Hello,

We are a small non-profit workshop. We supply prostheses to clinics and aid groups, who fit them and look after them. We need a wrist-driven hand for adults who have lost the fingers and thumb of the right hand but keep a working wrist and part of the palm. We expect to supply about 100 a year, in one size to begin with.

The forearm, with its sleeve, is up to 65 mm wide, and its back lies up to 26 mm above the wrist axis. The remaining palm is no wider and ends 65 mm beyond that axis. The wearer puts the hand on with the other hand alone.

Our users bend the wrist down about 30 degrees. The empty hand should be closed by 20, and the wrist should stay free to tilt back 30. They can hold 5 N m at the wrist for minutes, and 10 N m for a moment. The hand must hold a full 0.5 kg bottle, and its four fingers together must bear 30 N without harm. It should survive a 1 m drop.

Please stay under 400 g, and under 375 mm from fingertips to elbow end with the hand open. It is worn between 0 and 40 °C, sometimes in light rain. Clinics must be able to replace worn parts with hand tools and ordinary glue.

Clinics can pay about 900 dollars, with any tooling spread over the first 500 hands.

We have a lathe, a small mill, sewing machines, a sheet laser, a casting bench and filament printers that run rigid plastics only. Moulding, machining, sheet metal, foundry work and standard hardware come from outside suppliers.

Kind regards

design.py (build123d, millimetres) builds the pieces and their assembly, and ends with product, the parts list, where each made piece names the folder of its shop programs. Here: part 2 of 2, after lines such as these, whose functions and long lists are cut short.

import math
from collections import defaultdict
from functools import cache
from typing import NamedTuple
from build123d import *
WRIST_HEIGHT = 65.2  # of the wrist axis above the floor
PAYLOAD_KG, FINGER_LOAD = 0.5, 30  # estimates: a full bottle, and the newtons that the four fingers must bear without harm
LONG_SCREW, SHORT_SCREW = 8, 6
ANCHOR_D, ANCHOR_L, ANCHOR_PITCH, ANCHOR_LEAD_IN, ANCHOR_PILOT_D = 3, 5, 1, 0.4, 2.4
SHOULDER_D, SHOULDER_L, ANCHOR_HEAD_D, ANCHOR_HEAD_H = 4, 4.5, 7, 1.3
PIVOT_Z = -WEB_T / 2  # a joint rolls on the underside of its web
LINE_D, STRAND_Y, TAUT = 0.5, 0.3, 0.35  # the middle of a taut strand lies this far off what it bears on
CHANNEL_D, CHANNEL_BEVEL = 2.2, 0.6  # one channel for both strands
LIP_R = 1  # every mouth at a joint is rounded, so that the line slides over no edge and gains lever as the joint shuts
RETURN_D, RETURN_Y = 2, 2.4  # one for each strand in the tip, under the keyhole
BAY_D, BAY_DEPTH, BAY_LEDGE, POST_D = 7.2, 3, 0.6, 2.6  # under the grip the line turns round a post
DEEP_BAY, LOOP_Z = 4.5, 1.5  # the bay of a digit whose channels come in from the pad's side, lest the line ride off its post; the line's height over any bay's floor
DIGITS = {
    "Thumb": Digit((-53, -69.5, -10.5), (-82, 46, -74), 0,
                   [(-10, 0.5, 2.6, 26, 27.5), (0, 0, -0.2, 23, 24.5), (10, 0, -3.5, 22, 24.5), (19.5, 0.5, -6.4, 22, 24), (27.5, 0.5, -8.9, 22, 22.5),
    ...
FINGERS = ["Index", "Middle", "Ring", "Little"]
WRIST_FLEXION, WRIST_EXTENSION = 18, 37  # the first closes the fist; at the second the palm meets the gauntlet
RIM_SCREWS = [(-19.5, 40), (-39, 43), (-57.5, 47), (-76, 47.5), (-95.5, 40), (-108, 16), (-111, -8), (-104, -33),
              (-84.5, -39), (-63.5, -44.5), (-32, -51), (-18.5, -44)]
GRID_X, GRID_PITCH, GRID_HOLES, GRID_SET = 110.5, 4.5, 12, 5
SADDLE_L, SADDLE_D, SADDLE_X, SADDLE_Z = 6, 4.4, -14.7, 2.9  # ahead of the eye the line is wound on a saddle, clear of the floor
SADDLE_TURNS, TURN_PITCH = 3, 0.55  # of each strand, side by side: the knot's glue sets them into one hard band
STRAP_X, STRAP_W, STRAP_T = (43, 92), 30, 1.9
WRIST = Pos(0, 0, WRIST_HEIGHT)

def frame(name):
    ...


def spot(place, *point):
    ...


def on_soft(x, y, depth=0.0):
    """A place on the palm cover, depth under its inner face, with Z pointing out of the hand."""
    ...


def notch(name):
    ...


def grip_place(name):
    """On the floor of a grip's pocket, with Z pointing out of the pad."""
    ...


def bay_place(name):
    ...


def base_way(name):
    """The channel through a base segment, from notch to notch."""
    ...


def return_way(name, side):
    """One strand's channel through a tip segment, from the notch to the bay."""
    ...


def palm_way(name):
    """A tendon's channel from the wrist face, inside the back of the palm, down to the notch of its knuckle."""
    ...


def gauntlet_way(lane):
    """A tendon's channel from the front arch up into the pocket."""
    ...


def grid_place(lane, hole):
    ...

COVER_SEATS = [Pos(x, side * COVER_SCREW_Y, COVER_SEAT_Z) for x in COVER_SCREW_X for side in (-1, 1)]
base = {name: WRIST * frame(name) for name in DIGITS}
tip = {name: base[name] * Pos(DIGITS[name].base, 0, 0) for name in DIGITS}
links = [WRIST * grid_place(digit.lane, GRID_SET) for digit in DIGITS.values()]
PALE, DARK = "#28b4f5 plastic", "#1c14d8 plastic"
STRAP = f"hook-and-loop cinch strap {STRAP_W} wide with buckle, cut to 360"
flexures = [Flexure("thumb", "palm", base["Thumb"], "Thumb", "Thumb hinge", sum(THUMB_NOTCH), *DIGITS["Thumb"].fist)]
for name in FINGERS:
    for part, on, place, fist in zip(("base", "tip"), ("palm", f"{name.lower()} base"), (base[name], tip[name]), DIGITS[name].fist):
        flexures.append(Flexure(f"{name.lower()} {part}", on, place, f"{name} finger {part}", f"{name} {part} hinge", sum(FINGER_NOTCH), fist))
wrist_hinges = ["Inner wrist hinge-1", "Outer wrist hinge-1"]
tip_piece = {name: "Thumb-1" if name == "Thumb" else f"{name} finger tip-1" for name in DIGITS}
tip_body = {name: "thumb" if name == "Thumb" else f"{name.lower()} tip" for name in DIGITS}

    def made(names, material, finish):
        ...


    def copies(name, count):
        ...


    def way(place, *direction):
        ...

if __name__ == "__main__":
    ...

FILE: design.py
    def tendon(name):
        """One length of line, out to the tip, round the post and back. Both ends are wound on the tensioner's saddle and knotted."""
        digit, link = DIGITS[name], WRIST * grid_place(DIGITS[name].lane, GRID_SET)
        saddle, bay = link * Pos(SADDLE_X, 0, SADDLE_Z), base[name] * bay_place(name)
        wrap, seat, (behind, before) = POST_D / 2 + TAUT, SADDLE_D / 2 + TAUT, map(math.radians, notch(name))

        def mark(body, place, point, direction):
            return body, Vector(spot(place, *point)), Vector(way(place, *direction)).normalized()

        def marks(body, place, curve, shares, sense=1):
            return [mark(body, place, curve @ share, (curve % share) * sense) for share in shares]

        def lip(body, curve, end, diameter, y):
            """Where a strand leaves the rounded mouth at the start (0) or the end (1) of a channel."""
            angle = behind if end else before
            reach = (PIVOT_Z - (curve @ end).Z + diameter / 2 + LIP_R) * math.tan(angle) + LIP_R / math.cos(angle)
            share = abs(end - reach / curve.length)
            return mark(body, base[name], curve @ share + Vector(0, y, -math.sqrt((diameter / 2 - TAUT) ** 2 - y ** 2)), curve % share)

        def wound(side):
            """From the knot over the saddle, and round it from its cheek inward."""
            straight = (SADDLE_L - SADDLE_D) / 2
            turn = [((-straight, seat), (1, 0)), ((straight, seat), (1, 0)), ((straight + seat, 0), (0, -1)),
                    ((straight, -seat), (-1, 0)), ((-straight, -seat), (-1, 0)), ((-straight - seat, 0), (0, 1))]
            coil = (turn * SADDLE_TURNS)[:-1]
            ys = [side * (STRAND_Y + TURN_PITCH * ((len(coil) - k) // len(turn))) for k in range(len(coil))]
            return [mark("gauntlet", saddle, (-2 * SADDLE_L, 0, -1), (1, 0, 0.3)),
                    *(mark("gauntlet", saddle, (x, -y, z), (dx, 0, dz)) for ((x, z), (dx, dz)), y in zip(coil, ys))]

        def strand(side):
            y = side * STRAND_Y
            run = marks("gauntlet", WRIST, gauntlet_way(digit.lane), (0.75, 0.55, 0.35, 0.15), -1)
            run += marks("palm", WRIST, palm_way(name), [k / 12 for k in range(11)])
            run = [(body, point - direction.cross(Vector(way(base[name], 0, 0, 1))).normalized() * y, direction) for body, point, direction in run]
            run.append(lip("palm", frame(name).inverse() * palm_way(name), 1, CHANNEL_D, y))
            run += [lip(f"{name.lower()} base", base_way(name), end, CHANNEL_D, y) for end in (0, 1) if digit.base]
            run.append(lip(tip_body[name], return_way(name, side), 0, RETURN_D, -y))
            run += marks(tip_body[name], base[name], return_way(name, side), (0.6, 0.8))
            return wound(side) + run + [mark(tip_body[name], bay, (0, -side * wrap, LOOP_Z), (1, 0, 0))]

        turn = mark(tip_body[name], bay, (wrap, 0, LOOP_Z), (0, 1, 0))
        back = [(body, point, -direction) for body, point, direction in strand(-1)[::-1]]
        return {"d": LINE_D, "finish": "black fabric",
                "through": [[body, tuple(point), tuple(direction)] for body, point, direction in [*strand(1), turn, *back]]}

    def put(names, place=WRIST, direction=(0, 0, 1), travel=20):
        return {"put": names, "from": way(place, *direction), "travel": travel}

    def stretch_on(hinge, piece, place):
        return [put([piece], place, (1, 0, 0), 12), {"put": [hinge], "in_place": "opened"}]

    product = {
        "name": "Kinetic Hand, wrist-driven prosthetic hand",
        "yearly": 100,
        "pieces": {
            **made(["Palm", "Gauntlet", *(flexure.piece for flexure in flexures)], "PLA", PALE),
            **made(["Gauntlet cover"], "PLA", DARK),
            **made(["Inner wrist hinge", "Outer wrist hinge", *(flexure.hinge for flexure in flexures), *(f"{name} grip" for name in DIGITS),
                    "Tensioner", "Palm cover"], "TPU", DARK),
            "Cover screw": {"bought": f"TAPPING 2x{LONG_SCREW}", "finish": "blackened steel"},
            "Tensioner screw": {"bought": f"thread-forming shoulder screw for plastics {ANCHOR_D}x{ANCHOR_L}, shoulder {SHOULDER_D}x{SHOULDER_L}, wafer head",
                                "finish": "blackened steel", "grams": 1,
                                "threads": [{"male": True, "d": ANCHOR_D, "pitch": -ANCHOR_PITCH, "from": [0, 0, 0], "to": [0, 0, -ANCHOR_L]}]},
            "Rim screw": {"bought": f"TAPPING 2x{SHORT_SCREW}", "finish": "blackened steel"},
            "Strap": {"bought": STRAP, "material": "fabric", "finish": "black fabric", "grams": 6},
            "Buckle": {"bought": STRAP, "material": "acetal (POM)", "finish": "black plastic", "grams": 1.4},
        },
        "bodies": {
            "gauntlet": ["Gauntlet-1"],
            "wrist hinges": wrist_hinges,
            "palm": ["Palm-1", "Palm cover-1", *copies("Rim screw", len(RIM_SCREWS)), *(f"{flexure.hinge}-1" for flexure in flexures if flexure.on == "palm")],
            "thumb": ["Thumb-1", "Thumb grip-1"],
            **{f"{name.lower()} base": [f"{name} finger base-1", f"{name} tip hinge-1"] for name in FINGERS},
            **{f"{name.lower()} tip": [f"{name} finger tip-1", f"{name} grip-1"] for name in FINGERS},
        },
        # A grip is glued on the pocket's floor ahead of the bay only, so that the line stays free: a worn one draws its successor in
        "joins": [*([f"{name} grip-1", tip_piece[name], "glue"] for name in DIGITS),
                  *([copy, "Gauntlet-1", "tie"] for copy in copies("Strap", len(STRAP_X)))],  # looped through the slots and shut by hook and loop
        "joints": [
            # back, the tendons go slack; down, they close the digits. No stop ends the flexion: the wearer squeezes by bending on,
            # which stretches the tensioners, takes up all other give, and in 5 degrees brings the three free fingers onto the palm cover
            {"name": "wrist extension", "type": "hinge", "on": "gauntlet", "moves": "wrist hinges", "at": [0, 0, WRIST_HEIGHT], "axis": [0, 1, 0],
             "range": [0, WRIST_EXTENSION], "flexes": wrist_hinges[1], "holds_by": "hand"},
            {"name": "wrist flexion", "type": "hinge", "on": "wrist hinges", "moves": "palm", "at": [0, 0, WRIST_HEIGHT], "axis": [0, -1, 0],
             "range": [0, WRIST_FLEXION], "flexes": wrist_hinges[0], "holds_by": "hand"},
            *({"name": flexure.body, "type": "hinge", "on": flexure.on, "moves": flexure.body, "at": spot(flexure.place, 0, 0, PIVOT_Z),
               "axis": way(flexure.place, 0, 1, 0), "range": [0, flexure.most], "flexes": f"{flexure.hinge}-1"} for flexure in flexures),
        ],
        "bends": [[hinge, copy] for hinge in wrist_hinges for copy in ("Gauntlet-1", "Palm-1")],
        "stops": [{"joint": "wrist extension", "at": WRIST_EXTENSION, "between": ["Palm-1", "Gauntlet-1"]}],
        "drives": [],  # body-powered
        # No ratio is fixed: a finger's two joints share its tendon, and a digit that meets something stops while the others close on.
        # These are the angles of the empty fist: the thumb tucks under the index finger, whose grip pinches small things against the thumb's tip
        "couples": [{"follows": flexure.body, "drive": "wrist flexion", "ratio": flexure.fist / WRIST_FLEXION, "cable": True} for flexure in flexures],
        # No supply, motor, board or sensor: the wearer's wrist draws five tendons of braided line (445 N), and the hinges reopen the digits.
        # The wrist draws 9 to 10 mm, which a digit takes up in closing. A tendon's lever at the knuckle is 5.3 half closed and 6.4 closed, at the second joint 4.4 and 5.
        # The grip is a light one: 3 to 4 N m at the wrist hold the bottle. FINGER_LOAD bears on the fins of the open hand; closed, it takes 61 N of a tendon
        # and 7 N m of the wrist, half closed 90 N and 10 N m. With the channels' friction and the hinges' spring that is 122 N at a tensioner, for a moment.
        # Its rubber then bears 7 MPa at the screw's shoulder, 8 under the wound line and 6 in its neck, a quarter of what tears it; with the bottle, under 2.
        # It gives 1 mm for 25 N, which lets one digit stop while the others close. Its screw presses the PLA with about 40 MPa at 122 N, and holds about 300 N.
        "cables": [tendon(name) for name in DIGITS],
        # The tendons are threaded once the digits are on, and tied before the gauntlet cover and the grips go on. The knot sets each finely, the holes coarsely
        "order": [
            {"put": ["Palm-1"]},
            *stretch_on("Thumb hinge-1", "Thumb-1", base["Thumb"]),
            *({"group": name, "steps": [{"put": [f"{name} finger base-1"]}, *stretch_on(f"{name} tip hinge-1", tip_piece[name], tip[name])]} for name in FINGERS),
            *(step for name in FINGERS for step in stretch_on(f"{name} base hinge-1", f"@{name}", base[name])),
            {"group": "forearm", "steps": [{"put": ["Gauntlet-1"]},
                                           *(put([f"{piece}-{k + 1}"], place) for piece in ("Tensioner", "Tensioner screw") for k, place in enumerate(links))]},
            put(wrist_hinges[:1], direction=(0, -1, 0)),
            put(["@forearm"], direction=(0, 1, 0)),
            put(wrist_hinges[1:], direction=(0, 1, 0)),
            put(["Gauntlet cover-1"]),
            put(copies("Cover screw", len(COVER_SEATS))),
            *(put([f"{name} grip-1"], base[name] * grip_place(name), travel=10) for name in DIGITS),
            put(["Palm cover-1"], direction=(0, 0, -1), travel=50),
            *(put([f"Rim screw-{k + 1}"], on_soft(x, y), travel=10) for k, (x, y) in enumerate(RIM_SCREWS)),
            put(copies("Buckle", len(STRAP_X)), direction=(0, 1, 0)),  # it comes sewn to its strap
            {"put": copies("Strap", len(STRAP_X)), "in_place": "threaded"},
        ],
        "show": [{"move": {"wrist extension": WRIST_EXTENSION / 2}, "seconds": 1}, {"move": {"wrist extension": 0}, "seconds": 0.8},
                 {"move": {"wrist flexion": WRIST_FLEXION}, "seconds": 2.2}, {"move": {"wrist flexion": 0}, "seconds": 2}],
        "tools": [{"on": "Middle finger tip-1", "at": spot(base["Middle"], *DIGITS["Middle"].grip[:3]), "payload_kg": PAYLOAD_KG}],
        "stands": False,
        "mounted": ["Gauntlet-1"],  # strapped to the wearer's forearm
        "spec": {
            "grams": 330,
            "use": "held, worn on the arm", "drop_mm": 1000,
            "work": [{"drive": "wrist flexion", "by": "hand", "out": "middle base", "travel": DIGITS["Middle"].fist[0]}],
            "loads": [{"on": tip_piece[name], "newtons": FINGER_LOAD / len(FINGERS), "way": way(base[name] * grip_place(name), 0, 0, -1),
                       "at": spot(base[name] * grip_place(name), 0, 0, 0)} for name in DIGITS],
        },
    }
